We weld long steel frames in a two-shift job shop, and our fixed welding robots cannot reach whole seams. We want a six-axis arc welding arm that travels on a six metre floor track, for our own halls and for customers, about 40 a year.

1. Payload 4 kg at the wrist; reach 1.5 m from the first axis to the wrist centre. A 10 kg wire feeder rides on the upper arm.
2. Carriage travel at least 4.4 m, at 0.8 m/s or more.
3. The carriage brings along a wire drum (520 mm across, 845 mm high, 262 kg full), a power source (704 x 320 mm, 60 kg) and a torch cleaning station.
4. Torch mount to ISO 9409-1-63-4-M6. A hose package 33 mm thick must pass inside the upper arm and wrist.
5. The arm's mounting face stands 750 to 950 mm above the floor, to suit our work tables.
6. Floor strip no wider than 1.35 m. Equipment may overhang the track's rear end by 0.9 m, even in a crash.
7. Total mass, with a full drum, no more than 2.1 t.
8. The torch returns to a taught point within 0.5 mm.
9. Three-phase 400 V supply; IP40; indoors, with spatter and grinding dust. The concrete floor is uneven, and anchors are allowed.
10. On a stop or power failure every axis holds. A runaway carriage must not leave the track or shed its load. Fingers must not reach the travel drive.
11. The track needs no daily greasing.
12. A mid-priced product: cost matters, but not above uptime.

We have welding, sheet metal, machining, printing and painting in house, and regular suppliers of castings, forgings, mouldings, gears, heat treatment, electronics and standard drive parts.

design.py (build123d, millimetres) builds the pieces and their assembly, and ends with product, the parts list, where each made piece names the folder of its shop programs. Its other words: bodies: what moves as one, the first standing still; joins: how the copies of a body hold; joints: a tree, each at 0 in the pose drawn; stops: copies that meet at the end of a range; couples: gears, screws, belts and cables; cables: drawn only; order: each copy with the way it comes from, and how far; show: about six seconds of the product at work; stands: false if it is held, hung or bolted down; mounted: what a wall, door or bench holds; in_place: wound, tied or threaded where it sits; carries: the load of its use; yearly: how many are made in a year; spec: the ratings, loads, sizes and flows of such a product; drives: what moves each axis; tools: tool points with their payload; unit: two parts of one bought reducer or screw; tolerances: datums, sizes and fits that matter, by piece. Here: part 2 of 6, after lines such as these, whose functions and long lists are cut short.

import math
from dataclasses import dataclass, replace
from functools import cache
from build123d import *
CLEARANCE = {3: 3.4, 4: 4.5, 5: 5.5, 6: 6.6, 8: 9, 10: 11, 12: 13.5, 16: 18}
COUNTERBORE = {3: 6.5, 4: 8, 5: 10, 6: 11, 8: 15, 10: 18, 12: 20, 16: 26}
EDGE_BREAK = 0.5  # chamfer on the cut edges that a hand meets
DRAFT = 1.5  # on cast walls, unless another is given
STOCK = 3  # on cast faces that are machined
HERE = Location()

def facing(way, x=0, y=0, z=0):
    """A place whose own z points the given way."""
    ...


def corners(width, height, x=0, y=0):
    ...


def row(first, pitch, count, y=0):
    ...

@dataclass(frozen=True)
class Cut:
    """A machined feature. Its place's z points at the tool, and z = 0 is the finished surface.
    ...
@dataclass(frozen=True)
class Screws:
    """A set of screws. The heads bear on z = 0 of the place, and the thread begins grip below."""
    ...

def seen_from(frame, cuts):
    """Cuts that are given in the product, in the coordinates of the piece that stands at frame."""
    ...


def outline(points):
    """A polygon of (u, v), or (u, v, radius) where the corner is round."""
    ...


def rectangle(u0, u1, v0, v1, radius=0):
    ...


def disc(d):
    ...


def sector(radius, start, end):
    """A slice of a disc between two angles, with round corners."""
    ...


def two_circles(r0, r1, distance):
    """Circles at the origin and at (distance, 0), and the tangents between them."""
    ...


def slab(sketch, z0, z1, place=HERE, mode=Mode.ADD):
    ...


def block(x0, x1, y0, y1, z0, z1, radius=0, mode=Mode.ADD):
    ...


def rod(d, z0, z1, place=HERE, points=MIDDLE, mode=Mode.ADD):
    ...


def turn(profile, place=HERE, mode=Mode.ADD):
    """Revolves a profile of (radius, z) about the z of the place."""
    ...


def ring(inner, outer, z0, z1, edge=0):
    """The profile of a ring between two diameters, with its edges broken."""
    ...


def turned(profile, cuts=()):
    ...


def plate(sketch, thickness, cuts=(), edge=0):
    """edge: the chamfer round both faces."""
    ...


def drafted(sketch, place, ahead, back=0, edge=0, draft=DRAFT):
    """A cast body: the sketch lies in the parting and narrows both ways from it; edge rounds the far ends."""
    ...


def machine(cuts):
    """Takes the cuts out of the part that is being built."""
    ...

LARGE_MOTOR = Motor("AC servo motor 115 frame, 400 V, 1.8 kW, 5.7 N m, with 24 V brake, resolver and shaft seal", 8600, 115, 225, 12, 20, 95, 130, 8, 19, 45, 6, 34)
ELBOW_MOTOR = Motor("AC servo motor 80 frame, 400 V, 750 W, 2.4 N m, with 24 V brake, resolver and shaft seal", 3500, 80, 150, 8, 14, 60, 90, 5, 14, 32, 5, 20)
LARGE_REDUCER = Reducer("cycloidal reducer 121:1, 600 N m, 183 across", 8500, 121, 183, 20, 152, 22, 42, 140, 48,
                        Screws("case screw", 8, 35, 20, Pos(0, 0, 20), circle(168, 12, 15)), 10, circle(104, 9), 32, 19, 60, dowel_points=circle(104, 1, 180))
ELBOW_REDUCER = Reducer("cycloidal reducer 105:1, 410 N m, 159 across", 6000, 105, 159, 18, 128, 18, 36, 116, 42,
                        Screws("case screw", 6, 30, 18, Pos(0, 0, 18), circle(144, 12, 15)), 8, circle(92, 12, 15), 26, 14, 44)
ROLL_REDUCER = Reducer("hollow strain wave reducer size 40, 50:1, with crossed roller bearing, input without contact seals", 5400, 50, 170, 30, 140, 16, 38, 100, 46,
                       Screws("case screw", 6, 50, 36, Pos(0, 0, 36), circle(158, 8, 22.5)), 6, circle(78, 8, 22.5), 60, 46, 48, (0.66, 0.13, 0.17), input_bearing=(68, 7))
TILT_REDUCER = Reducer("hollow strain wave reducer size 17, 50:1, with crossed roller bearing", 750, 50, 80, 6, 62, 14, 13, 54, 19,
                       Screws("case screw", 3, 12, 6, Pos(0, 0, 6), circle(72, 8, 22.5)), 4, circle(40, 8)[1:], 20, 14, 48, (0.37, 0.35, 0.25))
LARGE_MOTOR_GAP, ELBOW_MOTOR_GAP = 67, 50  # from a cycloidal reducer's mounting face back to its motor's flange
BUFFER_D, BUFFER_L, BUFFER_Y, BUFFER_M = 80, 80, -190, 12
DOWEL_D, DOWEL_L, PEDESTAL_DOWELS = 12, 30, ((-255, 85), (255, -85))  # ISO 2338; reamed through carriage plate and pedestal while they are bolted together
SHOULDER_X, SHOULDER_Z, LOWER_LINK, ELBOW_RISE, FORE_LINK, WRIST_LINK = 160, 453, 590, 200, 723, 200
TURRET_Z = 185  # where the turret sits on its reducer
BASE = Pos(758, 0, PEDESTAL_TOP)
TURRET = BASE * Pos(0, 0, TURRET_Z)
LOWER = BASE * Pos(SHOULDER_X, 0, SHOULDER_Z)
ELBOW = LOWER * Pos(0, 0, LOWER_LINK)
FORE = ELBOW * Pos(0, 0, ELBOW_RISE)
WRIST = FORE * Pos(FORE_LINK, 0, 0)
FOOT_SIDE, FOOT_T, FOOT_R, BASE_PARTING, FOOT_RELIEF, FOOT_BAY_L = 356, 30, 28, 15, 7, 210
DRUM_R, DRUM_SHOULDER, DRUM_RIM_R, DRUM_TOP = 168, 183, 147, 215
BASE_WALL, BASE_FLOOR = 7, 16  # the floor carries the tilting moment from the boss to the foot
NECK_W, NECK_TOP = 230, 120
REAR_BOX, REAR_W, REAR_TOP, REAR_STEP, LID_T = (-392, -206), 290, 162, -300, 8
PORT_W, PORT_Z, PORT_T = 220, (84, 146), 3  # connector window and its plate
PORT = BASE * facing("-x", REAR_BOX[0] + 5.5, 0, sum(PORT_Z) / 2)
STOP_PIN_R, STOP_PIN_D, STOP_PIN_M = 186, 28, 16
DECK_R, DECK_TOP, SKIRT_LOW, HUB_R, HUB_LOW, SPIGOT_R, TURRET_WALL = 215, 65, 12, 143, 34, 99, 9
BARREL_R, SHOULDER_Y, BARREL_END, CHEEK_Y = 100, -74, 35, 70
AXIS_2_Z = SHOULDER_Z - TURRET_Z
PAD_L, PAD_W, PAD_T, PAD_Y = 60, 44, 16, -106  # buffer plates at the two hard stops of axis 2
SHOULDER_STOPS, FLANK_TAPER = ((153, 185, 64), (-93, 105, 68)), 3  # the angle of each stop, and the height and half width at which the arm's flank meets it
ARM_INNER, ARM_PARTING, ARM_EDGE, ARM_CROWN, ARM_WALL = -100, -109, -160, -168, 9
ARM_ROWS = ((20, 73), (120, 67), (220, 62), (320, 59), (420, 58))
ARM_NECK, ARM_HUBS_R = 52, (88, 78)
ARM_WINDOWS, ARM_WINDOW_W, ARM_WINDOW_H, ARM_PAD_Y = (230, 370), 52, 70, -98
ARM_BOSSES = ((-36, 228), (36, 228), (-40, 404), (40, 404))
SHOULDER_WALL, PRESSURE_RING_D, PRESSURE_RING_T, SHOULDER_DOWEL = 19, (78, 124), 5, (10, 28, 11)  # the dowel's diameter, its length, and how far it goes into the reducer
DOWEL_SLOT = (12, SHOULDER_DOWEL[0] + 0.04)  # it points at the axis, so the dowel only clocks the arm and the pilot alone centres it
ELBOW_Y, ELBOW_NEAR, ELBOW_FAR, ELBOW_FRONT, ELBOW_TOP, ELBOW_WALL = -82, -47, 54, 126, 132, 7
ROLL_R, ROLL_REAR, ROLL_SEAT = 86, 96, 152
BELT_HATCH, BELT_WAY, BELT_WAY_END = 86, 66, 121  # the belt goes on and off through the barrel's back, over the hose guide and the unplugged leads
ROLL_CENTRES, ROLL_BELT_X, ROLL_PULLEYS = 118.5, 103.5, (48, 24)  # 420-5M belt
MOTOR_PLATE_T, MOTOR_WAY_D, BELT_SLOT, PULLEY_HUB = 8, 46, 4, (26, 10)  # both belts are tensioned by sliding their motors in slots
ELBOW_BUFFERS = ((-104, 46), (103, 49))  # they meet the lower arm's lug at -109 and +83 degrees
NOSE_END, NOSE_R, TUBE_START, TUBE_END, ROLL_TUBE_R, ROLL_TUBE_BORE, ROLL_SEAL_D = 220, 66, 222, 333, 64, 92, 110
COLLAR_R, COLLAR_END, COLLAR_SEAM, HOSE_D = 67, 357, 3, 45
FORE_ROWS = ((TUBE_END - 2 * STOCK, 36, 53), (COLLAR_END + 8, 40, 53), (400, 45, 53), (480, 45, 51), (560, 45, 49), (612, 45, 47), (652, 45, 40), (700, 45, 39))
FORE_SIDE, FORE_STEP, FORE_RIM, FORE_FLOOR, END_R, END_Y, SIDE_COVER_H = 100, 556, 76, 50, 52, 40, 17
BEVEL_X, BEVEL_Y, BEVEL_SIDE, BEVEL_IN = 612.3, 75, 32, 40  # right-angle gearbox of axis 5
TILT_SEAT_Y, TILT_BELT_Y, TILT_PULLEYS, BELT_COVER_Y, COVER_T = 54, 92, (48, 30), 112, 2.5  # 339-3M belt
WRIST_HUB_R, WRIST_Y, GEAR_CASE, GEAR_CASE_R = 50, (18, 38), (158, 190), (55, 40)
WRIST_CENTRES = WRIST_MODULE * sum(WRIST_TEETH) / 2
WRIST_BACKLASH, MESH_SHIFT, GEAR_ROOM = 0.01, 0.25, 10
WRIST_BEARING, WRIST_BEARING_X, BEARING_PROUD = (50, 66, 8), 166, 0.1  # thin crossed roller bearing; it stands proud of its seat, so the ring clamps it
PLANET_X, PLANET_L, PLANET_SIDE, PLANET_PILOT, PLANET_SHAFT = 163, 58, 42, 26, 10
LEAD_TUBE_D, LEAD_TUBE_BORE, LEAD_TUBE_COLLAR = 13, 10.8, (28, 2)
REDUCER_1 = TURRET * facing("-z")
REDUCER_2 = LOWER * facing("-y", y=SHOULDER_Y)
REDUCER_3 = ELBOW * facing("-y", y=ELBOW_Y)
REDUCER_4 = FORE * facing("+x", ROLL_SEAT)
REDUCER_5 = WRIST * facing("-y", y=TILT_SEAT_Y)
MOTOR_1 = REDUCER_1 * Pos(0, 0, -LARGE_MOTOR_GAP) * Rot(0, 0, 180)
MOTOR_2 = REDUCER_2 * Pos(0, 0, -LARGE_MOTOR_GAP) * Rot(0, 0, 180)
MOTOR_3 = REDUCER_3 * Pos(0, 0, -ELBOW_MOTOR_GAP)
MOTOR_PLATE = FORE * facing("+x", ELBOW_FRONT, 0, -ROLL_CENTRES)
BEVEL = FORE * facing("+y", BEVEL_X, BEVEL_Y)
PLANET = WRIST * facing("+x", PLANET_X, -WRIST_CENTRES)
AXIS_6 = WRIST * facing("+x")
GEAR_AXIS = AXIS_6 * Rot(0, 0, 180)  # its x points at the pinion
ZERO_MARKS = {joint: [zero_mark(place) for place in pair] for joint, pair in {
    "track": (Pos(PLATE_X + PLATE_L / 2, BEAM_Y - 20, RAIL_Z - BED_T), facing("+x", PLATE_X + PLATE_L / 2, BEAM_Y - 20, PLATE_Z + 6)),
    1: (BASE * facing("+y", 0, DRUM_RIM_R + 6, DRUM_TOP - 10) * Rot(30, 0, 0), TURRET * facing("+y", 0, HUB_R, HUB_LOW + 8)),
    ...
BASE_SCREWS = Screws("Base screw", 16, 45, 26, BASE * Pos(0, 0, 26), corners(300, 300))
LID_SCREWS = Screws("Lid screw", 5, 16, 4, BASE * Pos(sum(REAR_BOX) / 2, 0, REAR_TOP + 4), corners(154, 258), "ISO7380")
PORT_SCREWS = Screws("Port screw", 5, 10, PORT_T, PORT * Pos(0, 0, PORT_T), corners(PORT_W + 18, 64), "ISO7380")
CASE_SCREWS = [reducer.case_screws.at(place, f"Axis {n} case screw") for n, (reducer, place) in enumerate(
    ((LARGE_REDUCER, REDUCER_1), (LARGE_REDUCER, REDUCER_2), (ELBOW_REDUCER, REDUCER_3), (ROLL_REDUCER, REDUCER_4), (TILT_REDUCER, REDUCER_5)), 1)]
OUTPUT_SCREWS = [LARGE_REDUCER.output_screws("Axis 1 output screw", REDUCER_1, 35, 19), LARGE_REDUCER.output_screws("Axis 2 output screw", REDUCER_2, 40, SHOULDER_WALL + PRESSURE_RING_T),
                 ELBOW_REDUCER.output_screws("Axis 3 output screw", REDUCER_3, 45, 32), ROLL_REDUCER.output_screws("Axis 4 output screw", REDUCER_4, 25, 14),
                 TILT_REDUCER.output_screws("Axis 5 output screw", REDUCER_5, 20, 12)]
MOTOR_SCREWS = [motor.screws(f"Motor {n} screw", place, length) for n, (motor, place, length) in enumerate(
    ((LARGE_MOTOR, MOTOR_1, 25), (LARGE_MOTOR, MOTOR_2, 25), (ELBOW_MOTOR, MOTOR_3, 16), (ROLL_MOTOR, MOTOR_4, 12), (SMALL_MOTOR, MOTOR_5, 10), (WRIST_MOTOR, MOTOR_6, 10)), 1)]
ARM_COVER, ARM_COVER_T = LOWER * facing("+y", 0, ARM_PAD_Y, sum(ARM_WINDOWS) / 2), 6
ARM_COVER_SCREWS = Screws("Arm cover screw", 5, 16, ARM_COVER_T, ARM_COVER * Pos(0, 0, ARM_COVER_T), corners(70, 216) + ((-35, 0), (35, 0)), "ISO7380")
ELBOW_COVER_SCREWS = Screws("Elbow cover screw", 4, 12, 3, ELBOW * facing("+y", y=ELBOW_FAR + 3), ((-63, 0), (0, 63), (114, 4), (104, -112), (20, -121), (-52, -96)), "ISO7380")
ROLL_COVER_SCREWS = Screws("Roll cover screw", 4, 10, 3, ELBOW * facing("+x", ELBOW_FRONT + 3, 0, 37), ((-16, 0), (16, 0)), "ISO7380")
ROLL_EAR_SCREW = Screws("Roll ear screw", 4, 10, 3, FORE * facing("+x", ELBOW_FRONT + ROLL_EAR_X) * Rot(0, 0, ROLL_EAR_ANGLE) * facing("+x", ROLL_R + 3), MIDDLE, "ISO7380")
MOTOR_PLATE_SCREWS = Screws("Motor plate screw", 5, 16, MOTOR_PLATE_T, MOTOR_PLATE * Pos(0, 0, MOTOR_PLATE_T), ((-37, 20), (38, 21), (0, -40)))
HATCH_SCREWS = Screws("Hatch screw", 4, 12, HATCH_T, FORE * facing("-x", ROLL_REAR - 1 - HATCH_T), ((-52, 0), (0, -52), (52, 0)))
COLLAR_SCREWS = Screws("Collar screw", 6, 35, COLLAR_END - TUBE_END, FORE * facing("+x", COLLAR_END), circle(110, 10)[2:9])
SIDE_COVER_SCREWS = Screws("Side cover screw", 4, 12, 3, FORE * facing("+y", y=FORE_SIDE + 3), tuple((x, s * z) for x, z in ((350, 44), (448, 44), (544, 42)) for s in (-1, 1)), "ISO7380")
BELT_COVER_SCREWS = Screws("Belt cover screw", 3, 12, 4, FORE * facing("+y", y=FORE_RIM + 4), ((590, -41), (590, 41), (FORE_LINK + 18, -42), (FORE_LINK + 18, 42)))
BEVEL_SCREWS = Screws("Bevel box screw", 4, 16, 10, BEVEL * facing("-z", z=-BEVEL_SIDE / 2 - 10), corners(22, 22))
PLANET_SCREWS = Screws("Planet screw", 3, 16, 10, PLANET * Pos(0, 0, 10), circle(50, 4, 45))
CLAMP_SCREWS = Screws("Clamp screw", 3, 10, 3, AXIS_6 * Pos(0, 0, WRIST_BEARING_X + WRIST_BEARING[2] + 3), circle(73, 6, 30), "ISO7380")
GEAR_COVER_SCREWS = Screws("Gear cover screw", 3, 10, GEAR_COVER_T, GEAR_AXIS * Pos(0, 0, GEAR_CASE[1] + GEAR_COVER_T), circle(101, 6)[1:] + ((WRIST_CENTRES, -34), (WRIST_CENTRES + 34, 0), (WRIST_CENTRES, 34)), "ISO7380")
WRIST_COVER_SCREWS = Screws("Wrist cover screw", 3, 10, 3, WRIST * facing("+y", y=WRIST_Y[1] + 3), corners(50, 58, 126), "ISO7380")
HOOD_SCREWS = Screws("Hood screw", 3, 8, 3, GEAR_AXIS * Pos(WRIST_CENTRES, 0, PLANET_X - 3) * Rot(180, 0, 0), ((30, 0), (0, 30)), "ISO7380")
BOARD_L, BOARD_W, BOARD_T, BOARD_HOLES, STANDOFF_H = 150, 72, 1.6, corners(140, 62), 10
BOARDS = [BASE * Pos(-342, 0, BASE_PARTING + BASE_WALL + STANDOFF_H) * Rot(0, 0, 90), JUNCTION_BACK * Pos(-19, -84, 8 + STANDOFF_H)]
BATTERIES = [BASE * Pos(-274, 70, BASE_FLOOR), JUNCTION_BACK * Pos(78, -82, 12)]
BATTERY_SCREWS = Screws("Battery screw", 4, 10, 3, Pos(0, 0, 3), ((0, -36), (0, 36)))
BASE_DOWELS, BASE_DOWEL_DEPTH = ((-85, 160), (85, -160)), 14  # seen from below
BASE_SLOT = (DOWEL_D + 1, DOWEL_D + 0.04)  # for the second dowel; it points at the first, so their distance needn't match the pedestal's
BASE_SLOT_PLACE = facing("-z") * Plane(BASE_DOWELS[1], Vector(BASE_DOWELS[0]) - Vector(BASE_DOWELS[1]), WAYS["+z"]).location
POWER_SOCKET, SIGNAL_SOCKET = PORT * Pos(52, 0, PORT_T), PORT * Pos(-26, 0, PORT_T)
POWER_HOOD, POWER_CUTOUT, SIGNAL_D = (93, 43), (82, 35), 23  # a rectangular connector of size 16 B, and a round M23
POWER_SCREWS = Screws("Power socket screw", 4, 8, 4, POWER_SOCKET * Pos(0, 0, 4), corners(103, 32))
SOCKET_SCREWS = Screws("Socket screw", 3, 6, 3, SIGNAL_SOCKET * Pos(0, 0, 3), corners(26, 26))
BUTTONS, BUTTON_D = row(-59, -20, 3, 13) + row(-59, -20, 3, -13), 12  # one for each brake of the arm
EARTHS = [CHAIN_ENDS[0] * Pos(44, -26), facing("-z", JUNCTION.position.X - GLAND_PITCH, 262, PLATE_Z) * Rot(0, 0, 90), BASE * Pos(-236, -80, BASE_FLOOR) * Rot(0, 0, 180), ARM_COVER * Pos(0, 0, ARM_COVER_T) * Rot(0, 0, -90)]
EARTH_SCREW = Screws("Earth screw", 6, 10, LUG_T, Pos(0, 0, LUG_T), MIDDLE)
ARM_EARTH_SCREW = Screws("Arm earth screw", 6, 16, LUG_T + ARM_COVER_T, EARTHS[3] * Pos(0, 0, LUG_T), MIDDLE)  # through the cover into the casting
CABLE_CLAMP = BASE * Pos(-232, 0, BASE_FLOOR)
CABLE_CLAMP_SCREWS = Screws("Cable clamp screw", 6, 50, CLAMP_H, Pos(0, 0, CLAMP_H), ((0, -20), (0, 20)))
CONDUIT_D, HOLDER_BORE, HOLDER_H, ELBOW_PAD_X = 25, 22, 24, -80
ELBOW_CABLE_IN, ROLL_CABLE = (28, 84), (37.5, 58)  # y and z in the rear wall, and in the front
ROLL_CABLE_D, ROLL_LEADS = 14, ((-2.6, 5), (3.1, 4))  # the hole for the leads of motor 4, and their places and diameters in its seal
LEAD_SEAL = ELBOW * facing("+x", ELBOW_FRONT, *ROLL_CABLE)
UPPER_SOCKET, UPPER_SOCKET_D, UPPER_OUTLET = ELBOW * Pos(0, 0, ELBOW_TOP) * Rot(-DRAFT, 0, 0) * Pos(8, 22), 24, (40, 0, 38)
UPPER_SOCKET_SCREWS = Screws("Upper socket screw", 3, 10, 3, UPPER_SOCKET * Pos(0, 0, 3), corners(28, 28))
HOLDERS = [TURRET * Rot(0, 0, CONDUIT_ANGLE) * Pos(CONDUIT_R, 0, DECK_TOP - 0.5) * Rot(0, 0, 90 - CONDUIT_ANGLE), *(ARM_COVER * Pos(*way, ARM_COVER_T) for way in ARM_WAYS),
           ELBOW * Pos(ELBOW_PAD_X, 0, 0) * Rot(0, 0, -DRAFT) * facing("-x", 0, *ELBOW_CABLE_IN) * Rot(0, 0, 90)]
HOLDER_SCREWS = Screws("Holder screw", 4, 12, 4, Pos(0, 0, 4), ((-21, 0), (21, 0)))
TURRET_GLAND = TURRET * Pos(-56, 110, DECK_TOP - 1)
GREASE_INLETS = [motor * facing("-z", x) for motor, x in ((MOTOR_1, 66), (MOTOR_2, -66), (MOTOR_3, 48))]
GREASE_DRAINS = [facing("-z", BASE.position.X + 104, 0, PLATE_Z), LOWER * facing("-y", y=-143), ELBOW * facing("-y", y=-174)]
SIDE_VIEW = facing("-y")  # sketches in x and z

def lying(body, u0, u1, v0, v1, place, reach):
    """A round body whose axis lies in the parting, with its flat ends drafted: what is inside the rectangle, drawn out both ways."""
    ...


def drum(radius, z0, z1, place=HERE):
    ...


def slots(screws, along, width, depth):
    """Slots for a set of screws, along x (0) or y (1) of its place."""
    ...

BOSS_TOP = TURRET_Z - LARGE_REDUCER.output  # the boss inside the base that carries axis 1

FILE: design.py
@cache
def base_skin():
    parting, (x0, x1) = Pos(0, 0, BASE_PARTING), REAR_BOX
    low, side, half = BASE_PARTING + STOCK, FOOT_SIDE / 2, REAR_W / 2
    with BuildPart() as part:
        add(drafted(rectangle(-side, side, -side, side, FOOT_R), parting, FOOT_T - BASE_PARTING, low))
        turn([(0, FOOT_T - 1), (DRUM_R + 6, FOOT_T - 1), (DRUM_R + 6, FOOT_T), (DRUM_R + 2, FOOT_T + 4), (DRUM_R - 2, DRUM_SHOULDER, 8), (DRUM_RIM_R, DRUM_TOP, 3), (0, DRUM_TOP)])
        add(drafted(rectangle(x1 - 20, -100, -NECK_W / 2, NECK_W / 2, 8), parting, NECK_TOP - BASE_PARTING, edge=4))
        add(drafted(rectangle(x0, x1, -half, half, 14), parting, REAR_TOP + STOCK - BASE_PARTING))
        add(drafted(rectangle(x0 + 16, x0 + 88, -half - 9, half + 9, 8), parting, 122, edge=3))  # side pads
        add(drafted(rectangle(REAR_STEP, x1, -half, half, 14), parting, 0, low))
        add(drafted(rectangle(x1 - 20, -100, -NECK_W / 2, NECK_W / 2, 8), parting, 0, low))
        add(drafted(rectangle(-STOP_PIN_R - 14, -160, -14, 14, 5), Pos(0, 0, NECK_TOP - 5), 72, edge=3))  # hard stop of axis 1
        add(drafted(rectangle(156, DRUM_R + 7, -9, 9, 6), Pos(0, 0, FOOT_T - 1), 135))  # rib on the front
    return part.part


@cache
def base_rooms():
    """The cable room round axis 1, the connector box and the tunnel between them, with their openings; and the hollow of the boss."""
    (x0, x1), w, half = REAR_BOX, BASE_WALL, REAR_W / 2 - BASE_WALL - 3
    inner, rim = DRUM_R - w - 1, DRUM_RIM_R - w
    with BuildPart() as part:
        turn([(0, BOSS_TOP + 6), (77, BOSS_TOP + 6, 3), (77, BASE_FLOOR, 6), (inner + 2, BASE_FLOOR, 6), (inner - 1, DRUM_SHOULDER - 3, 6), (rim, DRUM_TOP - 5), (rim, DRUM_TOP + 1), (0, DRUM_TOP + 1)])
        block(x1 - 30, -110, -NECK_W / 2 + w + 2, NECK_W / 2 - w - 2, BASE_FLOOR, NECK_TOP - w, 5)
        box = [(x0 + w + 6, -half + 22), (x0 + 28, -half + 22, 6), (x0 + 28, -half, 4), (x1 - 28, -half, 4), (x1 - 28, -half + 18, 6), (x1 - w - 3, -half + 18)]
        slab(outline(box + [(p[0], -p[1], *p[2:]) for p in box[::-1]]), BASE_PARTING + w, REAR_TOP + STOCK + 1)
        block(REAR_STEP + w + 1, x1 - w - 3, -half + 18, half - 18, BASE_FLOOR, BASE_PARTING + w + 1, 5)
        slab(rectangle(-PORT_W / 2, PORT_W / 2, *PORT_Z, 8), x0 - 3, x0 + 20, facing("+x"))
    return part.part, drafted(disc(136), Pos(0, 0, -STOCK - 1), BOSS_TOP - 18, edge=6, draft=2.5)


BASE_CUTS = [
    Cut("face", "foot", facing("-z", (REAR_STEP + FOOT_SIDE / 2) / 2), 0, 6, size=(FOOT_SIDE / 2 - REAR_STEP + 4, FOOT_SIDE + 4)),
    Cut("face", "reliefs beside the corner pads", facing("-z", z=FOOT_RELIEF), 12, FOOT_RELIEF, ((0, -FOOT_SIDE / 2), (0, FOOT_SIDE / 2)), size=(FOOT_BAY_L, 18)),
    Cut("face", "relief at the front", facing("-z", FOOT_SIDE / 2, 0, FOOT_RELIEF), 12, FOOT_RELIEF, size=(18, FOOT_BAY_L)),
    Cut("face", "lid face", Pos(sum(REAR_BOX) / 2 - 2, 0, REAR_TOP), 0, 5, size=(REAR_BOX[1] - REAR_BOX[0] + 4, REAR_W + 4)),
    Cut("face", "boss", Pos(0, 0, BOSS_TOP + 4), 160, 4),
    Cut("seat", "pilot of reducer 1", Pos(0, 0, BOSS_TOP + 4), LARGE_REDUCER.output_d + 0.04, 4),
    Cut("tap", "grease drain", facing("-z", z=BOSS_TOP - 22), 10, 22, through=True),
    Cut("ream", "locating hole", facing("-z"), DOWEL_D, BASE_DOWEL_DEPTH, BASE_DOWELS[:1]), Cut("slot", "locating slot", BASE_SLOT_PLACE, 11, BASE_DOWEL_DEPTH, size=BASE_SLOT),
    *(Cut("tap", f"{screws.name} threads", facing("-z", *tuple(place.position - BASE.position)[:2]), screws.size, BASE_FLOOR, screws.points, through=True)
      for screws, place in ((BATTERY_SCREWS, BATTERIES[0]), (CABLE_CLAMP_SCREWS, CABLE_CLAMP), (EARTH_SCREW, EARTHS[2]))),
    Cut("tap", "board standoffs", facing("-z", BOARDS[0].position.X - BASE.position.X, 0, BASE_PARTING) * Rot(0, 0, 90), 3, BASE_WALL, BOARD_HOLES, through=True),
    Cut("face", "connector plate's face", Pos(REAR_BOX[0] - 2.5, 0, 68), 0, REAR_TOP + STOCK - 68, size=(16, REAR_W + 4)),
    Cut("drill", "anchor holes", facing("-z"), CLEARANCE[BASE_SCREWS.size], FOOT_T, BASE_SCREWS.points, through=True),
    *seen_from(BASE, [BASE_SCREWS.holes(6)[0], *OUTPUT_SCREWS[0].holes(5), *LID_SCREWS.threads()]),
]
JACKING_THREADS = Cut("tap", "jacking screws", facing("-z", z=-STOCK), 8, FOOT_T + STOCK, corners(236, 320), through=True)
BASE_JIG = seen_from(BASE, [*PORT_SCREWS.threads(), ZERO_MARKS[1][0]])


@cache
def make_base():
    with BuildPart() as part:
        add(base_skin())
        add(base_rooms(), mode=Mode.SUBTRACT)
        machine([*BASE_CUTS, JACKING_THREADS, *BASE_JIG])
    return part.part


MOTOR_1_FLOOR = 46  # underside of the deck round the pilot of motor 1
TURRET_SIDE = ((84, 50), (84, AXIS_2_Z - 20), (SHOULDER_X + 92, AXIS_2_Z - 20, 10), (SHOULDER_X + 86, 88, 12), (206, 18, 6), (130, 18))
STOP_PADS = [LOWER * Rot(0, angle, 0) * Pos(side * half, PAD_Y, height) * Rot(0, -side * (90 + FLANK_TAPER), 0) * Pos(0, 0, -PAD_T) * Rot(DRAFT, 0, 0)
             for side, (angle, height, half) in zip((1, -1), SHOULDER_STOPS)]
PAD_SCREWS = Screws("Stop pad screw", 6, 14, 4, Pos(0, 0, 4), ((-18, 0), (18, 0)))
STOP_RIBS = (((184, 20, 6), (134, 30, 6), (132, 128, 6)), ((116, 156, 6), (116, 112, 6), (78, 112, 6), (24, 156, 6)))
STOP_RIBS_Y = (-20, -62)
STOP_LEG, STOP_LEG_W = ((30, 166, 6), (56, 56, 6), (92, 56, 6), (92, 166, 6)), 48  # stands the rear stop on the deck, so that a crash loads the iron in compression


def stop_rib(pad, start, root):
    """A rib from y = start outward, whose drafted face carries a buffer plate; root: the rest of its outline in the side view."""
    seat = TURRET.inverse() * pad
    ends = [(seat * Pos(side * (PAD_L / 2 + 6), (start - PAD_Y) / math.cos(math.radians(DRAFT)))).position for side in (-1, 1)]
    return drafted(outline([*((end.X, end.Z, 6) for end in ends), *root]), facing("-y", y=start), start - PAD_Y + PAD_W / 2 + 2, edge=2)


@cache
def turret_skin():
    with BuildPart() as deck:
        rod(2 * DECK_R, 0, DECK_TOP + 10)
        add(drafted(rectangle(-DECK_R - 20, -4, SKIRT_LOW - 3, DECK_TOP + 2, 6), SIDE_VIEW, DECK_R + 1, DECK_R + 1, draft=1.1), mode=Mode.INTERSECT)
    with BuildPart() as body:
        add(drafted(outline(TURRET_SIDE), SIDE_VIEW, CHEEK_Y, CHEEK_Y + 2, edge=4))
        slab(outline([(BARREL_END - 2, AXIS_2_Z), (BARREL_END - 2, AXIS_2_Z - 26), (CHEEK_Y + 3, AXIS_2_Z - 82), (CHEEK_Y + 3, AXIS_2_Z)]), 0, 300, facing("+x"), Mode.SUBTRACT)
        add(drafted(rectangle(60, SHOULDER_X, AXIS_2_Z - 70, AXIS_2_Z), facing("-y", y=CHEEK_Y + 4), CHEEK_Y + 8 - BARREL_END), mode=Mode.SUBTRACT)
    with BuildPart() as part:
        add(deck.part)
        add(lying(drum(HUB_R, 0, 80), -160, 160, HUB_LOW - 12, DECK_TOP + 1, SIDE_VIEW, HUB_R + 1))
        add(lying(drum(SPIGOT_R, -10, 40), -120, 120, -STOCK - 2, 38, SIDE_VIEW, SPIGOT_R + 1))
        add(lying(drum(78, 40, 90), -100, 100, 45, LARGE_MOTOR_GAP + STOCK + 1, SIDE_VIEW, 79))  # pad of motor 1
        add(body.part)
        turn([(0, -BARREL_END), (BARREL_R - 1, -BARREL_END, 5), (BARREL_R + 0.5, 0), (BARREL_R - 1.5, STOCK - SHOULDER_Y), (0, STOCK - SHOULDER_Y)], facing("-y", SHOULDER_X, 0, AXIS_2_Z))
        for pad, start, root in zip(STOP_PADS, STOP_RIBS_Y, STOP_RIBS):  # hard stops of axis 2
            add(stop_rib(pad, start, root))
        add(drafted(outline(STOP_LEG), facing("-y", y=STOP_RIBS_Y[1]), STOP_LEG_W, edge=2))
        add(drafted(outline([(-14, 88, 5), (84, 38, 5), (72, 10, 5), (-14, 14, 5)]), facing("-y", y=-90), 104, edge=2))  # lifting wing
        add(drafted(outline([(-72, 60, 5), (-46, 124, 5), (14, 96, 5), (0, 90, 5)]), facing("-y", SHOULDER_X, 0, AXIS_2_Z), 7, 7, edge=2))  # rib on the barrel
    return part.part


@cache
def turret_rooms():
    """The underside, which clears the base, with the way to motor 1; and the hollow of the shoulder."""
    w, pilot = TURRET_WALL, LARGE_REDUCER.pilot / 2 - STOCK
    clear, neck = DRUM_SHOULDER - TURRET_Z, LARGE_MOTOR.pilot / 2 - STOCK
    with BuildPart() as skirt:
        turn([(SPIGOT_R + 8, -10), (DECK_R - w, -10), (DECK_R - w, DECK_TOP - w - 3, 6), (SPIGOT_R + 8, DECK_TOP - w - 3, 6)])
        block(-DECK_R, -22, -DECK_R, DECK_R, -10, DECK_TOP, mode=Mode.INTERSECT)
    with BuildPart() as under:
        turn([(SPIGOT_R - 1, -10), (DRUM_R + 4, -10), (DRUM_R + 4, clear + 3), (DRUM_RIM_R + 4, HUB_LOW + 1), (SPIGOT_R - 1, HUB_LOW + 1, 5)])
        add(skirt.part)
        turn([(0, -12), (pilot, -12), (pilot, MOTOR_1_FLOOR, 3), (neck, MOTOR_1_FLOOR), (neck, 76), (0, 76)])
        turn(ring(0, 2 * DRUM_R + 8, -12, -STOCK - 0.5))
    with BuildPart() as shoulder:
        add(drafted(outline([(84 + w, 62, 6), (84 + w, AXIS_2_Z - 106, 6), (SHOULDER_X + 90 - w, AXIS_2_Z - 106, 6), (SHOULDER_X + 86 - w, 92, 6), (222, 62, 6)]), SIDE_VIEW, CHEEK_Y - w, CHEEK_Y - w, edge=4))
        slab(rectangle(120, 200, 82, 142, 12), -CHEEK_Y - 3, -40, SIDE_VIEW)  # core window
    with BuildPart() as barrel:
        y0, y1 = -SHOULDER_Y, -SHOULDER_Y - LARGE_MOTOR_GAP
        turn([(0, y0 + STOCK + 1), (pilot, y0 + STOCK + 1), (pilot, y0 - LARGE_REDUCER.back + 1), (pilot - 1, y1 + 21, 6), (neck, y1 + 21), (neck, y1 - STOCK),
              (84, y1 - STOCK, 3), (87, -CHEEK_Y - 3), (0, -CHEEK_Y - 3)], facing("-y", SHOULDER_X, 0, AXIS_2_Z))
    return under.part, shoulder.part, barrel.part


def wing_room():
    """The two steps in the lifting wing."""
    with BuildPart() as part:
        slab(outline([(1, 92), (1, 50, 4), (45, 50, 3), (45, 30, 4), (67, 30, 4), (67, 92)]), 118, 186, SIDE_VIEW)
    return part.part


def reducer_cuts(reducer, place, n, boss, core):
    """The face, the pilot and the threads that take a reducer's case."""
    return [Cut("face", f"face of reducer {n}", place, boss, 6, core=core),
            Cut("seat", f"pilot of reducer {n}", place, reducer.pilot + 0.04, reducer.back + 2, core=core), *CASE_SCREWS[n - 1].threads()]


STOP_PIN = TURRET * facing("-z", STOP_PIN_R, 0, 22)
TURRET_CUTS = seen_from(TURRET, [
    *reducer_cuts(LARGE_REDUCER, REDUCER_1, 1, 2 * SPIGOT_R + 4, LARGE_REDUCER.pilot - 24),
    Cut("seat", "pilot of motor 1", REDUCER_1 * Pos(0, 0, -MOTOR_1_FLOOR), LARGE_MOTOR.pilot + 0.04, LARGE_MOTOR_GAP - MOTOR_1_FLOOR + 5, core=LARGE_MOTOR.pilot - 2 * STOCK),
    Cut("back", "face of motor 1", MOTOR_1 * Rot(180, 0, 0), 160, 6, core=LARGE_MOTOR.pilot),
    Cut("tap", "Motor 1 screw threads", MOTOR_1 * Pos(0, 0, LARGE_MOTOR_GAP - MOTOR_1_FLOOR), 8, LARGE_MOTOR_GAP - MOTOR_1_FLOOR, MOTOR_SCREWS[0].points, through=True),
    Cut("sink", "stop pin's face", STOP_PIN, STOP_PIN_D + 4, 6), Cut("tap", "stop pin's thread", STOP_PIN, STOP_PIN_M, 24),
    *reducer_cuts(LARGE_REDUCER, REDUCER_2, 2, 2 * BARREL_R + 4, LARGE_REDUCER.pilot - 24),
    Cut("face", "face of motor 2", MOTOR_2 * Rot(180, 0, 0), 160, 5, core=LARGE_MOTOR.pilot - 2 * STOCK),
    Cut("seat", "pilot of motor 2", MOTOR_2 * Rot(180, 0, 0), LARGE_MOTOR.pilot + 0.04, 22, core=LARGE_MOTOR.pilot - 2 * STOCK), *MOTOR_SCREWS[1].threads(),
    Cut("tap", "grease inlet 1", GREASE_INLETS[0] * facing("-z", z=MOTOR_1_FLOOR - LARGE_MOTOR_GAP - 1), 10, LARGE_MOTOR_GAP - MOTOR_1_FLOOR + 1, through=True),
    Cut("tap", "grease inlet 2", GREASE_INLETS[1], 10, 25, through=True),
    Cut("face", "conduit holder's seat", HOLDERS[0], 12, 2, size=(58, 38)), Cut("face", "gland's seat", TURRET_GLAND, 12, 3, size=(58, 38)),
])
TURRET_JIG = seen_from(TURRET, [*(cut for seat in (HOLDERS[0], TURRET_GLAND) for cut in (Cut("drill", "harness way", seat, CONDUIT_D, 14, through=True), *HOLDER_SCREWS.at(seat).threads(through=13))),
                                *(cut for pad in STOP_PADS for cut in PAD_SCREWS.at(pad).threads()), ZERO_MARKS[1][1], ZERO_MARKS[2][0],
                                Cut("tap", "hose clip", TURRET * Pos(-150, -136, DECK_TOP), 5, 6)])


@cache
def make_turret():
    with BuildPart() as part:
        add(turret_skin())
        for room in (*turret_rooms(), wing_room()):
            add(room, mode=Mode.SUBTRACT)
        machine(TURRET_CUTS + TURRET_JIG)
    return part.part


def arm_section(z, half, wall=0):
    """Across the lower arm: a flat inner face, drafted flanks and a crowned outer face."""
    half, lean = half - wall, math.tan(math.radians(2))
    inner, edge = ARM_INNER - wall, ARM_EDGE + wall
    a, b = half - lean * (inner - ARM_PARTING), half - lean * (ARM_PARTING - edge)
    with BuildSketch(Plane.XY.offset(z)) as sketch:
        with BuildLine():
            Polyline((-b, edge), (-half, ARM_PARTING), (-a, inner), (a, inner), (half, ARM_PARTING), (b, edge)) if not wall else Polyline((-b, edge), (-a, inner), (a, inner), (b, edge))
            ThreePointArc((b, edge), (0, ARM_CROWN + wall), (-b, edge))
        make_face()
        fillet([v for v in sketch.vertices() if abs(v.Y - ARM_PARTING) > 0.01], 5)
    return sketch.sketch


@cache
def lower_arm_skin():
    top, parting = facing("-y", z=LOWER_LINK), -ARM_PARTING
    (r0, r1), outer = ARM_HUBS_R, -ARM_CROWN
    with BuildPart() as part:
        loft([arm_section(*r) for r in ARM_ROWS])
        loft([arm_section(z, ARM_NECK) for z in (ARM_ROWS[-1][0] - 2, LOWER_LINK - 20)])
        turn([(0, 103), (r0 - 0.3, 103), (r0, parting), (r0 - 2, outer - 3, 5), (0, outer - 3)], SIDE_VIEW)
        turn([(0, 105), (r1 - 0.2, 105), (r1, parting), (r1 - 2, outer + 1, 5), (0, outer + 1)], top)
        turn([(0, 143), (68, 143, 4), (74, outer + 2), (0, outer + 2)], SIDE_VIEW, Mode.SUBTRACT)  # dish round the shoulder's screws
        turn([(36, 158, 2), (56, 158, 2), (58, outer + 2), (34, outer + 2)], top, Mode.SUBTRACT)  # groove round the elbow's screws
        turn([(0, 156), (37, 156), (33, outer + 6, 5), (0, outer + 6)], top)
        add(drafted(rectangle(-27, 27, 62, 93, 10), facing("-y", y=-142), 32, edge=3, draft=3))  # lug over the dish
        add(drafted(rectangle(-15, 15, -r0, -72, 1), facing("-y", y=ARM_PARTING), 18, 6))  # pad of the ingate
        for x in (-66, 66):  # lugs on the elbow's hub
            add(drafted(rectangle(x - 8, x + 8, -8, 8, 4), top * Pos(0, 0, outer - 2), 9, draft=4))
        for x, z in ARM_BOSSES:
            turn([(0, 158), (12, 158), (11, outer + 4, 2), (0, outer + 4)], facing("-y", x, 0, z))
        add(drafted(rectangle(-30, 30, 258, 378, 8), facing("+y", y=ARM_CROWN - 1) * Rot(0, 0, 180), 3.5, draft=20), mode=Mode.SUBTRACT)  # sunk panel
        add(drafted(rectangle(-32, 32, 437, 445, 3), facing("-y", y=ARM_EDGE - 1), 11, edge=2, draft=3))  # rib over the upper bosses
        inside = facing("+y", y=ARM_INNER - 2) * Rot(0, 0, 180)  # sketches in -x and z
        add(drafted(rectangle(-44, 44, 180, 420, 10), inside, 6, draft=5))  # pad of the cover
        add(drafted(rectangle(-52, 10, 132, 166, 6), inside, 26, edge=3))  # lug beside the shoulder
        add(drafted(outline([(-46, 456, 5), (-4, 456, 5), (-4, 492, 5), (-46, 500, 5)]), inside, 36, edge=3))  # hard stop of axis 3: a buffer meets it from either side
    return part.part

@cache
def lower_arm_rooms():
    """The cable duct with its two windows, and the hollows of the hubs."""
    shoulder = SIDE_VIEW * turned([(0, 99), (66, 99), (64, 119, 3), (34, 119, 3), (32, 127, 3), (0, 127)])
    elbow = facing("-y", z=LOWER_LINK) * turned([(0, 99), (55, 99), (53, 121, 3), (32, 121, 3), (29, 158, 6), (0, 158)])
    with BuildPart() as duct:
        loft([arm_section(z, half, ARM_WALL) for z, half in ((98, 68), (220, 62), (330, 59), (412, 54), (504, ARM_NECK))])
        for z in ARM_WINDOWS:
            slab(rectangle(-ARM_WINDOW_W / 2, ARM_WINDOW_W / 2, z - ARM_WINDOW_H / 2, z + ARM_WINDOW_H / 2, 14), -ARM_PAD_Y - 4, 120, SIDE_VIEW)
    return duct.part, shoulder, elbow


def hub_cuts(reducer, place, n, relief):
    """What takes a reducer's output: a relief over the case's screws, room for its case and the pilot."""
    at = lambda z: place * Pos(0, 0, z) * Rot(180, 0, 0)
    face = reducer.output - 16
    return [Cut("face", f"hub {n}", at(face), relief, 10, core=reducer.output_d - 16), Cut("bore", f"room for reducer {n}", at(face), reducer.pilot + 4, 12, core=reducer.output_d - 16),
            Cut("seat", f"pilot of reducer {n}", at(face + 12), reducer.output_d + 0.04, 4, core=56)]


PRESSURE_RING = OUTPUT_SCREWS[1].place * Pos(0, 0, -PRESSURE_RING_T)
SHOULDER_PIN = REDUCER_2 * Pos(*LARGE_REDUCER.dowel_points[0], LARGE_REDUCER.output)
LOWER_ARM_CUTS = seen_from(LOWER, [
    *hub_cuts(LARGE_REDUCER, REDUCER_2, 2, 190), *replace(OUTPUT_SCREWS[1], place=PRESSURE_RING, grip=SHOULDER_WALL).holes(),
    Cut("groove", "pressure ring's seat", PRESSURE_RING * Pos(0, 0, 3 * STOCK), PRESSURE_RING_D[1] + 1, 3 * STOCK, core=PRESSURE_RING_D[0] - 1),
    Cut("slot", "slot for the dowel of reducer 2", SHOULDER_PIN * Rot(180, 0, 0), 9, SHOULDER_WALL + 2, size=DOWEL_SLOT),
    *hub_cuts(ELBOW_REDUCER, REDUCER_3, 3, 166), *OUTPUT_SCREWS[2].holes(12),
    Cut("face", "cover's pad", ARM_COVER, 20, 4, size=(92, 244)), *ARM_COVER_SCREWS.threads(through=ARM_WALL + 2),
    *(Cut("tap", "grease drain", plug, 10, 16, through=True) for plug in GREASE_DRAINS[1:]), *ARM_EARTH_SCREW.threads(through=ARM_WALL + 2), ZERO_MARKS[2][1], ZERO_MARKS[3][0],
    Cut("tap", "hose brackets", LOWER * facing("-y", y=ARM_CROWN - 4), 6, 8, ARM_BOSSES), Cut("tap", "hose clips", LOWER * facing("-y", y=ARM_CROWN), 4, 5, row(-20, 40, 2, 204)),
])


@cache
def make_lower_arm():
    with BuildPart() as part:
        add(lower_arm_skin())
        add(lower_arm_rooms(), mode=Mode.SUBTRACT)
        machine(LOWER_ARM_CUTS)
    return part.part


def elbow_side(inset=0, front=ELBOW_FRONT):
    with BuildSketch() as sketch:
        add(outline([(-76, -76, 72), (24, -76, 72), (front, -12, 20), (front, ELBOW_TOP, 20), (-36, ELBOW_TOP, 24), (-66, 104, 24), (-76, 20, 100)]))
        if inset:
            offset(amount=-inset)
    return sketch.sketch


ROLL_AXIS = facing("+x", 0, 0, ELBOW_RISE)
# The barrel's neck: a saddle behind it, and inside a thick cheek on each side of the belt
SADDLE = ((26, 118, 5), (ROLL_REAR + 8, 118, 5), (ROLL_REAR + 8, 152, 5), (ROLL_REAR - 12, 152, 20), (26, 130, 5))
NEAR_CHEEK = ((-10, 140), (-10, 66), (40, 50), (74, 16), (140, 16), (140, 140))
FAR_CHEEK = ((24, 140), (104, 72), (140, 72), (140, 140))
ROOF = ((34, 140), (34, 124), (60, 114), (ROLL_REAR + ELBOW_WALL, 114), (ROLL_REAR + ELBOW_WALL, 140))


@cache
def elbow_housing_skin():
    barrel = ROLL_AXIS * turned([(0, ROLL_REAR - 6), (ROLL_R - 4, ROLL_REAR - 6), (ROLL_R - 3, 126), (ROLL_R, 128), (ROLL_R, ROLL_SEAT + 10), (0, ROLL_SEAT + 10)])
    with BuildPart() as part:
        add(drafted(elbow_side(front=ELBOW_FRONT + STOCK), SIDE_VIEW, -ELBOW_NEAR, 0, edge=4))
        add(drafted(elbow_side(front=ELBOW_FRONT + STOCK), SIDE_VIEW, 0, ELBOW_FAR + STOCK))
        add(lying(barrel, ROLL_REAR - 1, ROLL_SEAT + STOCK + 1, 100, 300, SIDE_VIEW, ROLL_R + 1))
        turn([(0, 0), (81.5, 0), (79.5, ROLL_R), (0, ROLL_R)], SIDE_VIEW)  # boss of reducer 3
        add(drafted(sector(88, 20, 70), facing("-y", y=ELBOW_NEAR + 4), 27, edge=2))  # pad on the boss
        add(drafted(outline(SADDLE), SIDE_VIEW, -ELBOW_NEAR - 1, ELBOW_FAR - 2, edge=3))
        add(drafted(rectangle(ELBOW_PAD_X, -56, ELBOW_CABLE_IN[1] - 31, ELBOW_CABLE_IN[1] + 31, 5), SIDE_VIEW, 7, 49, edge=3))  # pad of the conduit holder
        add(drafted(outline([(-60, 72), (-126, 64, 8), (-126, 30, 8), (-60, 14)]), SIDE_VIEW, -ELBOW_NEAR - 1, 8, edge=3))  # lug of the buffer
        add(drafted(rectangle(104, 122, ELBOW_RISE + 60, ELBOW_RISE + ROLL_R + 5, 4), SIDE_VIEW, 14, 14, edge=3))  # feeder lug
    return part.part


@cache
def elbow_housing_room():
    """The room of motor 3 and the belt, the barrel's bore and the bore of axis 3."""
    w, pilot, y1 = ELBOW_WALL, ELBOW_REDUCER.pilot / 2 - STOCK, -ELBOW_Y - ELBOW_MOTOR_GAP
    neck, roll, hatch = (d / 2 - STOCK for d in (ELBOW_MOTOR.pilot, ROLL_REDUCER.pilot, BELT_HATCH))
    with BuildPart() as part:
        add(drafted(elbow_side(w + 1), SIDE_VIEW, -ELBOW_NEAR - w, ELBOW_FAR - 10, edge=4))
        slab(elbow_side(18), -ELBOW_FAR - STOCK - 1, -30, SIDE_VIEW)
        turn([(0, y1 - STOCK), (56, y1 - STOCK), (58, 46), (0, 46)], SIDE_VIEW, Mode.SUBTRACT)  # pad of motor 3
        for shape, y0, y1 in ((NEAR_CHEEK, BELT_WAY / 2 - 3, 50), (FAR_CHEEK, -60, -BELT_WAY / 2), (ROOF, -60, 50)):
            slab(outline(shape), y0, y1, SIDE_VIEW, Mode.SUBTRACT)
        rod(32, 18, 50, SIDE_VIEW, ELBOW_BUFFERS[1:], Mode.SUBTRACT)  # boss of the front buffer
        turn([(0, 20), (neck, 20), (neck, 48), (pilot - 1, 52, 4), (pilot, ROLL_R + 1), (0, ROLL_R + 1)], SIDE_VIEW)
        turn([(0, ROLL_REAR - 2), (hatch, ROLL_REAR - 2), (hatch, ROLL_REAR + w), (roll - 8, ROLL_REAR + w, 4), (roll - 8, ROLL_SEAT - 18), (roll, ROLL_SEAT - 15), (roll, ROLL_SEAT + 5), (0, ROLL_SEAT + 5)], ROLL_AXIS)
        block(ROLL_REAR + w, BELT_WAY_END, -BELT_WAY / 2, BELT_WAY / 2, 100, 160, 4)  # the belt's way
        block(ROLL_REAR + w, BELT_WAY_END, 6 - BELT_WAY / 2, BELT_WAY / 2 - 6, ELBOW_RISE - ROLL_CENTRES - MOTOR_WAY_D / 2 - 1, 100, 4)
    return part.part


LEAD_WAY_D = 18  # for the grommets round the leads of motors 5 and 6
ELBOW_BUFFER_PLACES = [ELBOW * facing("-y", x, ELBOW_NEAR + 2, z) for x, z in ELBOW_BUFFERS]
CHEEK_SCREW = ELBOW_COVER_SCREWS.points[3]
ELBOW_HOUSING_CUTS = seen_from(ELBOW, [
    *reducer_cuts(ELBOW_REDUCER, REDUCER_3, 3, 166, ELBOW_REDUCER.pilot - 24),
    *(cut for place in ELBOW_BUFFER_PLACES for cut in (Cut("sink", "buffer's face", place, 32, 4), Cut("tap", "buffer's thread", place, BUFFER_M, 21))),
    Cut("face", "cover's face", ELBOW * facing("+y", 28, ELBOW_FAR, 28), 20, 4, size=(216, 212)), *replace(ELBOW_COVER_SCREWS, points=(CHEEK_SCREW,)).threads(),
    *replace(ELBOW_COVER_SCREWS, points=tuple(p for p in ELBOW_COVER_SCREWS.points if p != CHEEK_SCREW)).threads(through=11),
    Cut("tap", "grease inlet", GREASE_INLETS[2], 10, 21, through=True),
    Cut("face", "face of motor 3", MOTOR_3 * Rot(180, 0, 0), 110, 5, core=ELBOW_MOTOR.pilot - 2 * STOCK),
    Cut("seat", "pilot of motor 3", MOTOR_3 * Rot(180, 0, 0), ELBOW_MOTOR.pilot + 0.04, 20, core=ELBOW_MOTOR.pilot - 2 * STOCK),
    Cut("tap", "Motor 3 screw threads", REDUCER_3 * Pos(0, 0, -28), ELBOW_MOTOR.screw, ELBOW_MOTOR_GAP - 28, MOTOR_SCREWS[2].points, through=True),
    *reducer_cuts(ROLL_REDUCER, REDUCER_4, 4, 2 * ROLL_R + 4, ROLL_REDUCER.pilot - 24),
    Cut("bore", "belt's hatch", FORE * facing("+x", ROLL_REAR + ELBOW_WALL), BELT_HATCH, 10, core=BELT_HATCH - 2 * STOCK),
    Cut("face", "face of motor 4", ELBOW * facing("+x", ELBOW_FRONT, 4, 44.5), 20, 4, size=(128, 137)),
    Cut("bore", "way of motor 4's pulley", MOTOR_PLATE, MOTOR_WAY_D, 10), *ROLL_COVER_SCREWS.threads(through=9),
    Cut("drill", "cables of motor 4", LEAD_SEAL, ROLL_CABLE_D, 14, through=True),
])
FEEDER_THREADS = Cut("tap", "wire feeder's bracket", facing("-y", y=ELBOW_NEAR), 8, ELBOW_WALL, ((96, 2), (-24, 102)), through=True)
ELBOW_HOUSING_JIG = seen_from(ELBOW, [
    *replace(MOTOR_PLATE_SCREWS, points=MOTOR_PLATE_SCREWS.points[:2]).threads(), *replace(MOTOR_PLATE_SCREWS, points=MOTOR_PLATE_SCREWS.points[2:]).threads(through=9),
    *HATCH_SCREWS.threads(through=9), *ROLL_EAR_SCREW.threads(), *HOLDER_SCREWS.at(HOLDERS[3]).threads(), ZERO_MARKS[3][1],
    Cut("tap", "hose clip", FORE * Rot(45, 0, 0) * Pos(ROLL_SEAT - 10, 0, ROLL_R), 5, 6), Cut("drill", "harness in", HOLDERS[3], CONDUIT_D, 26, through=True),
    Cut("drill", "harness out", UPPER_SOCKET, UPPER_SOCKET_D + 0.5, 10, through=True), *UPPER_SOCKET_SCREWS.threads(through=9),
])


@cache
def make_elbow_housing():
    with BuildPart() as part:
        add(elbow_housing_skin())
        add(elbow_housing_room(), mode=Mode.SUBTRACT)
        machine([*ELBOW_HOUSING_CUTS, FEEDER_THREADS, *ELBOW_HOUSING_JIG])
    return part.part


def fore_section(x, inner, half, outer=FORE_SIDE + STOCK + 1):
    """Across the forearm's beam: round on the hose's side, open to the cover on the other, drafted from the middle."""
    lean = half * math.tan(math.radians(DRAFT))
    return facing("+x", x) * outline([(inner, 0), (inner + lean, -half, 16), (outer - lean, -half), (outer, 0), (outer - lean, half), (inner + lean, half, 16)])


def fore_plan(rows, inset=0):
    """The forearm's outline seen from its cover, through the given rows."""
    upper = [(x, half - inset) for x, _, half in rows]
    with BuildSketch() as sketch:
        with BuildLine():
            Spline(*upper)
            Spline(*[(x, -z) for x, z in upper])
            for x, z in (upper[0], upper[-1]):
                Line((x, z), (x, -z))
        make_face()
    return sketch.sketch


COLLAR_EDGE = 1.5  # the cast chamfer that is left round the collar's machined front


@cache
def forearm_skin():
    collar = facing("+x") * turned([(0, TUBE_END - 10), (COLLAR_R, TUBE_END - 10), (COLLAR_R, COLLAR_END - COLLAR_EDGE), (COLLAR_R - COLLAR_EDGE - 10, COLLAR_END + 10), (0, COLLAR_END + 10)])
    end = facing("+y", FORE_LINK) * turned([(0, END_Y - 10), (END_R, END_Y - 10), (END_R, FORE_RIM + 10), (0, FORE_RIM + 10)])
    with BuildPart() as part:
        loft([fore_section(*r) for r in FORE_ROWS])
        add(step_cutter(), mode=Mode.SUBTRACT)
        add(drafted(rectangle(TUBE_END - STOCK - 1.5, FORE_LINK, 0, 130), HERE, 60, 60, draft=1.2), mode=Mode.INTERSECT)
        add(lying(collar, TUBE_END - STOCK - 1.5, COLLAR_END + STOCK, -80, 80, HERE, COLLAR_R + 1))
        add(lying(end, FORE_LINK - 60, FORE_LINK + 60, END_Y - STOCK, FORE_RIM + STOCK + 0.5, HERE, END_R + 1))
        add(drafted(rectangle(635, 647, END_Y + 1, 56, 4), HERE, 26, 26, edge=2))  # rib before the wrist
        add(drafted(rectangle(664, 700, END_Y + 0.5, 62, 4), HERE, 33, 33, edge=2))  # step to the wrist's face
        add(drafted(rectangle(566, 594, 46, 66, 4), HERE, 45, edge=2))  # pad on the upper edge
        add(drafted(rectangle(TUBE_END + 3, COLLAR_END - 3, -COLLAR_R - 4, 14 - COLLAR_R, 3), HERE, 28, 8, edge=2))  # lug on the collar
    return part.part


def step_cutter():
    """What the belt cover takes from the beam, drafted from the middle."""
    lean = 60 * math.tan(math.radians(DRAFT))
    with BuildPart() as part:
        loft([Pos(0, 0, z) * rectangle(FORE_STEP + STOCK - d, FORE_LINK + 60, FORE_RIM + STOCK - d, 130) for z, d in ((-60, lean), (0, 0), (60, lean))], ruled=True)
    return part.part


@cache
def forearm_room():
    """The pocket of motor 5, open to the covers."""
    with BuildPart() as part:
        slab(outline([(TUBE_END + 28, -38, 10), (560, -36), (600, -34), (674, -27, 10), (674, 27, 10), (600, 34), (560, 36), (TUBE_END + 28, 38, 10)]), FORE_FLOOR + 1, FORE_SIDE + 6, facing("+y"))
        fillet(part.faces().sort_by(Axis.Y)[0].edges(), 5)
        block(BEVEL_X - 20, BEVEL_X + 20, FORE_FLOOR, BEVEL_Y - BEVEL_SIDE / 2 + 2, -20, 20, mode=Mode.SUBTRACT)  # pad of the bevel box
    return part.part


FORE_CABLE = (82, 0)  # y and z of the harness's way through the beam's root
FOREARM_CUTS = seen_from(FORE, [
    Cut("face", "root", FORE * facing("-x", TUBE_END, 19), 0, 6, size=(180, 140)),
    Cut("seat", "roll tube's spigot", FORE * facing("-x", TUBE_END), 98, 4),
    Cut("bore", "hose way", FORE * facing("-x", TUBE_END + 4), HOSE_D, COLLAR_END - TUBE_END),
    Cut("drill", "Collar screw holes", FORE * facing("-x", TUBE_END), 6.6, COLLAR_END - TUBE_END + 1, COLLAR_SCREWS.points, through=True),
    Cut("drill", "harness way", FORE * facing("-x", TUBE_END, *FORE_CABLE), LEAD_WAY_D, 30, through=True),
    Cut("face", "side cover's face", FORE * facing("+y", (TUBE_END + FORE_STEP) / 2, FORE_SIDE), 0, 6, size=(FORE_STEP - TUBE_END + 12, 112)),
    Cut("face", "belt cover's face", FORE * facing("+y", (FORE_STEP + FORE_LINK + 56) / 2, FORE_RIM), 0, FORE_SIDE - FORE_RIM + 1, size=(FORE_LINK + 56 - FORE_STEP, 112)),
    Cut("face", "bevel box's pad", BEVEL * Pos(0, 0, -BEVEL_SIDE / 2), 12, 3, size=(48, 48)),
    *SIDE_COVER_SCREWS.threads(), *BELT_COVER_SCREWS.threads(),
    slots(BEVEL_SCREWS.at(Pos(0, -5, 0), "Bevel box head"), 0, COUNTERBORE[4], 5), slots(BEVEL_SCREWS, 0, CLEARANCE[4], BEVEL_SCREWS.grip + 0.5),
    Cut("face", "collar's front", FORE * facing("-y", COLLAR_END + 10, 25), 0, COLLAR_R + 26, size=(20, 2 * COLLAR_R + 2)),
    Cut("face", "wrist's face", WRIST * facing("-y", y=END_Y), 2 * END_R + 4, 4),
    Cut("bore", "room for reducer 5", WRIST * facing("-y", y=END_Y), TILT_REDUCER.flange_d + 2, TILT_SEAT_Y - END_Y),
    Cut("seat", "pilot of reducer 5", REDUCER_5, TILT_REDUCER.pilot + 0.04, FORE_RIM - TILT_SEAT_Y + 1), *CASE_SCREWS[4].threads(),
])
FOREARM_JIG = seen_from(FORE, [ZERO_MARKS[5][0]])


@cache
def make_forearm():
    with BuildPart() as part:
        add(forearm_skin())
        add(forearm_room(), mode=Mode.SUBTRACT)
        machine(FOREARM_CUTS + FOREARM_JIG)
    return part.part


def side_arm(play=0):
    return two_circles(WRIST_HUB_R + play, 36 + play, GEAR_CASE[0] - 2)


@cache
def wrist_body_skin():
    """A side arm from the hub of axis 5 to the gear case round the hose."""
    (y0, y1), (x0, x1) = WRIST_Y, GEAR_CASE
    with BuildPart() as side:
        slab(side_arm(), y0 - 5, y1 + 10, facing("+y"))
    with BuildPart() as case:
        slab(two_circles(*GEAR_CASE_R, WRIST_CENTRES), x0 - 5, x1 + 10, facing("+x") * Rot(0, 0, 180))
    with BuildPart() as part:
        add(lying(side.part, -60, x0 + 10, y0 - 0.5, y1 + STOCK, HERE, WRIST_HUB_R + 1))
        add(lying(case.part, x0, x1 + STOCK, -110, 60, HERE, GEAR_CASE_R[0] + 1))
    return part.part


# The leads of motor 6 lie in open grooves along and across the side arm, and pass under the hose in a duct of the cover
WRIST_GROOVE_Y, CROSS_GROOVE_Y, DUCT_X, DUCT_Z, HOOD_T = 24, 28, (124, 144), (-52, -42), 2
HOOD_HALF = PLANET_SIDE / 2 + 0.5
WRIST_BODY_CUTS = seen_from(WRIST, [
    Cut("face", "side arm", WRIST * facing("+y", (GEAR_CASE[0] - 54) / 2, WRIST_Y[1]), 0, 4, size=(GEAR_CASE[0] + 54, 104)),
    Cut("seat", "pilot of reducer 5", WRIST * facing("+y", y=WRIST_Y[1]), TILT_REDUCER.output_d + 0.04, 3),
    Cut("pocket", "cable groove", WRIST * facing("+y", DUCT_X[1] / 2 - 4, WRIST_Y[1]), 11, WRIST_Y[1] - WRIST_GROOVE_Y, size=(DUCT_X[1] + 8, 14)),
    Cut("pocket", "cross groove", WRIST * facing("+y", sum(DUCT_X) / 2, WRIST_Y[1], -22), 11, WRIST_Y[1] - CROSS_GROOVE_Y, size=(DUCT_X[1] - DUCT_X[0], 48)),
    Cut("bore", "lead tube's collar", WRIST * facing("+y", y=WRIST_Y[1] - 3), LEAD_TUBE_COLLAR[0] + 0.5, LEAD_TUBE_COLLAR[1]),
    *WRIST_COVER_SCREWS.threads(), *OUTPUT_SCREWS[4].holes(6),
    Cut("face", "gear cover's face", GEAR_AXIS * Pos(22, 0, GEAR_CASE[1]), 0, 6, size=(160, 114)),
    Cut("bore", "ring gear's room", AXIS_6 * Pos(0, 0, GEAR_CASE[1]), 90, GEAR_ROOM), Cut("bore", "pinion's room", GEAR_AXIS * Pos(WRIST_CENTRES, 0, GEAR_CASE[1]), 39, GEAR_ROOM),
    Cut("bore", "clamp ring's room", AXIS_6 * Pos(0, 0, GEAR_CASE[1] - GEAR_ROOM), 81, GEAR_CASE[1] - GEAR_ROOM - WRIST_BEARING_X - WRIST_BEARING[2] + BEARING_PROUD),
    Cut("seat", "bearing seat", AXIS_6 * Pos(0, 0, WRIST_BEARING_X + WRIST_BEARING[2] - BEARING_PROUD), WRIST_BEARING[1], WRIST_BEARING[2] - BEARING_PROUD),
    Cut("bore", "hose way", AXIS_6 * Pos(0, 0, WRIST_BEARING_X), 61, 17),
    Cut("bore", "nose of the planetary gearbox", GEAR_AXIS * Pos(WRIST_CENTRES, 0, GEAR_CASE[1] - GEAR_ROOM), PLANET_PILOT + 2 * MESH_SHIFT, GEAR_CASE[1] - GEAR_ROOM - PLANET_X + 1),
    *PLANET_SCREWS.holes(GEAR_CASE[1] - PLANET_X - PLANET_SCREWS.grip), *CLAMP_SCREWS.threads(), *GEAR_COVER_SCREWS.threads(),
    Cut("face", "face of the planetary gearbox", PLANET * Rot(180, 0, 0) * Pos(HOOD_HALF + HOOD_T + 0.5 - 34, 0), 0, PLANET_X - GEAR_CASE[0] + 1, size=(68, 100)), *HOOD_SCREWS.threads(),
])
WRIST_BODY_JIG = seen_from(WRIST, [ZERO_MARKS[5][1]])


@cache
def make_wrist_body():
    with BuildPart() as part:
        add(wrist_body_skin())
        machine(WRIST_BODY_CUTS + WRIST_BODY_JIG)
    return part.part


# ---------------------------------------------------------------- the arm's turned pieces and covers
PRESSURE_RING_HOLES = [Cut("drill", "bore", Pos(0, 0, PRESSURE_RING_T), PRESSURE_RING_D[0], PRESSURE_RING_T, through=True),
                       *seen_from(PRESSURE_RING, replace(OUTPUT_SCREWS[1], grip=PRESSURE_RING_T).holes())]


def make_pressure_ring():
    """Spreads the screws' force over the lower arm's hub, and shuts the dowel in."""
    return plate(disc(PRESSURE_RING_D[1]), PRESSURE_RING_T, PRESSURE_RING_HOLES)


def make_base_lid():
    (x0, x1), half = REAR_BOX, REAR_W / 2 + 8
    length = x1 - x0 + 12
    return plate(rectangle(-length / 2, length / 2, -half, half, 5), LID_T, BASE_LID_CUTS, EDGE_BREAK)


BASE_LID = BASE * Pos(sum(REAR_BOX) / 2, 0, REAR_TOP)
BASE_LID_CUTS = [*seen_from(BASE_LID, LID_SCREWS.holes(LID_T - LID_SCREWS.grip)), Cut("tap", "hose clip", Pos(-34, 70, LID_T), 4, 4)]
CONNECTOR_PLATE_HOLES = seen_from(PORT, [*PORT_SCREWS.holes(), Cut("pocket", "power socket", POWER_SOCKET, 6, PORT_T, size=POWER_CUTOUT),
                                         Cut("drill", "signal socket", SIGNAL_SOCKET, SIGNAL_D + 0.5, PORT_T, through=True),
                                         Cut("drill", "brake release buttons", PORT * Pos(0, 0, PORT_T), BUTTON_D + 0.3, PORT_T, BUTTONS, through=True)])
CONNECTOR_PLATE_CUTS = seen_from(PORT, POWER_SCREWS.threads(through=PORT_T) + SOCKET_SCREWS.threads(through=PORT_T))


def make_connector_plate():
    return plate(rectangle(-PORT_W / 2 - 18, PORT_W / 2 + 18, -44, 44, 6), PORT_T, CONNECTOR_PLATE_HOLES + CONNECTOR_PLATE_CUTS)


STOP_PIN_L, STOP_PIN_THREAD, STOP_PIN_RELIEF, STOP_PIN_FLATS = 36, 21, (13, 4), 24


def make_stop_pin():
    """The hard stop of axis 1: it holds the drive's peak torque, bends in a crash to spare the castings, and is then changed; its flats take a spanner."""
    r, m, (neck, relief) = STOP_PIN_D / 2, STOP_PIN_M / 2, STOP_PIN_RELIEF
    with BuildPart() as part:
        turn([(0, -STOP_PIN_THREAD), (m - 1.5, -STOP_PIN_THREAD), (m, 1.5 - STOP_PIN_THREAD), (m, -relief), (neck / 2, -relief), (neck / 2, 0), (r, 0),
              (r, STOP_PIN_L - 1), (r - 1, STOP_PIN_L), (0, STOP_PIN_L)])
        machine(STOP_PIN_CUTS)
    return part.part


STOP_PIN_CUTS = [Cut("face", "spanner flats", Pos(0, 0, STOP_PIN_L - 8), 0, 8, row(-STOP_PIN_FLATS / 2 - 3, STOP_PIN_FLATS + 6, 2), size=(6, STOP_PIN_D))]
EARTH_WAY, EARTH_WAY_D = ARM_COVER * Pos(0, 44, ARM_COVER_T), 8
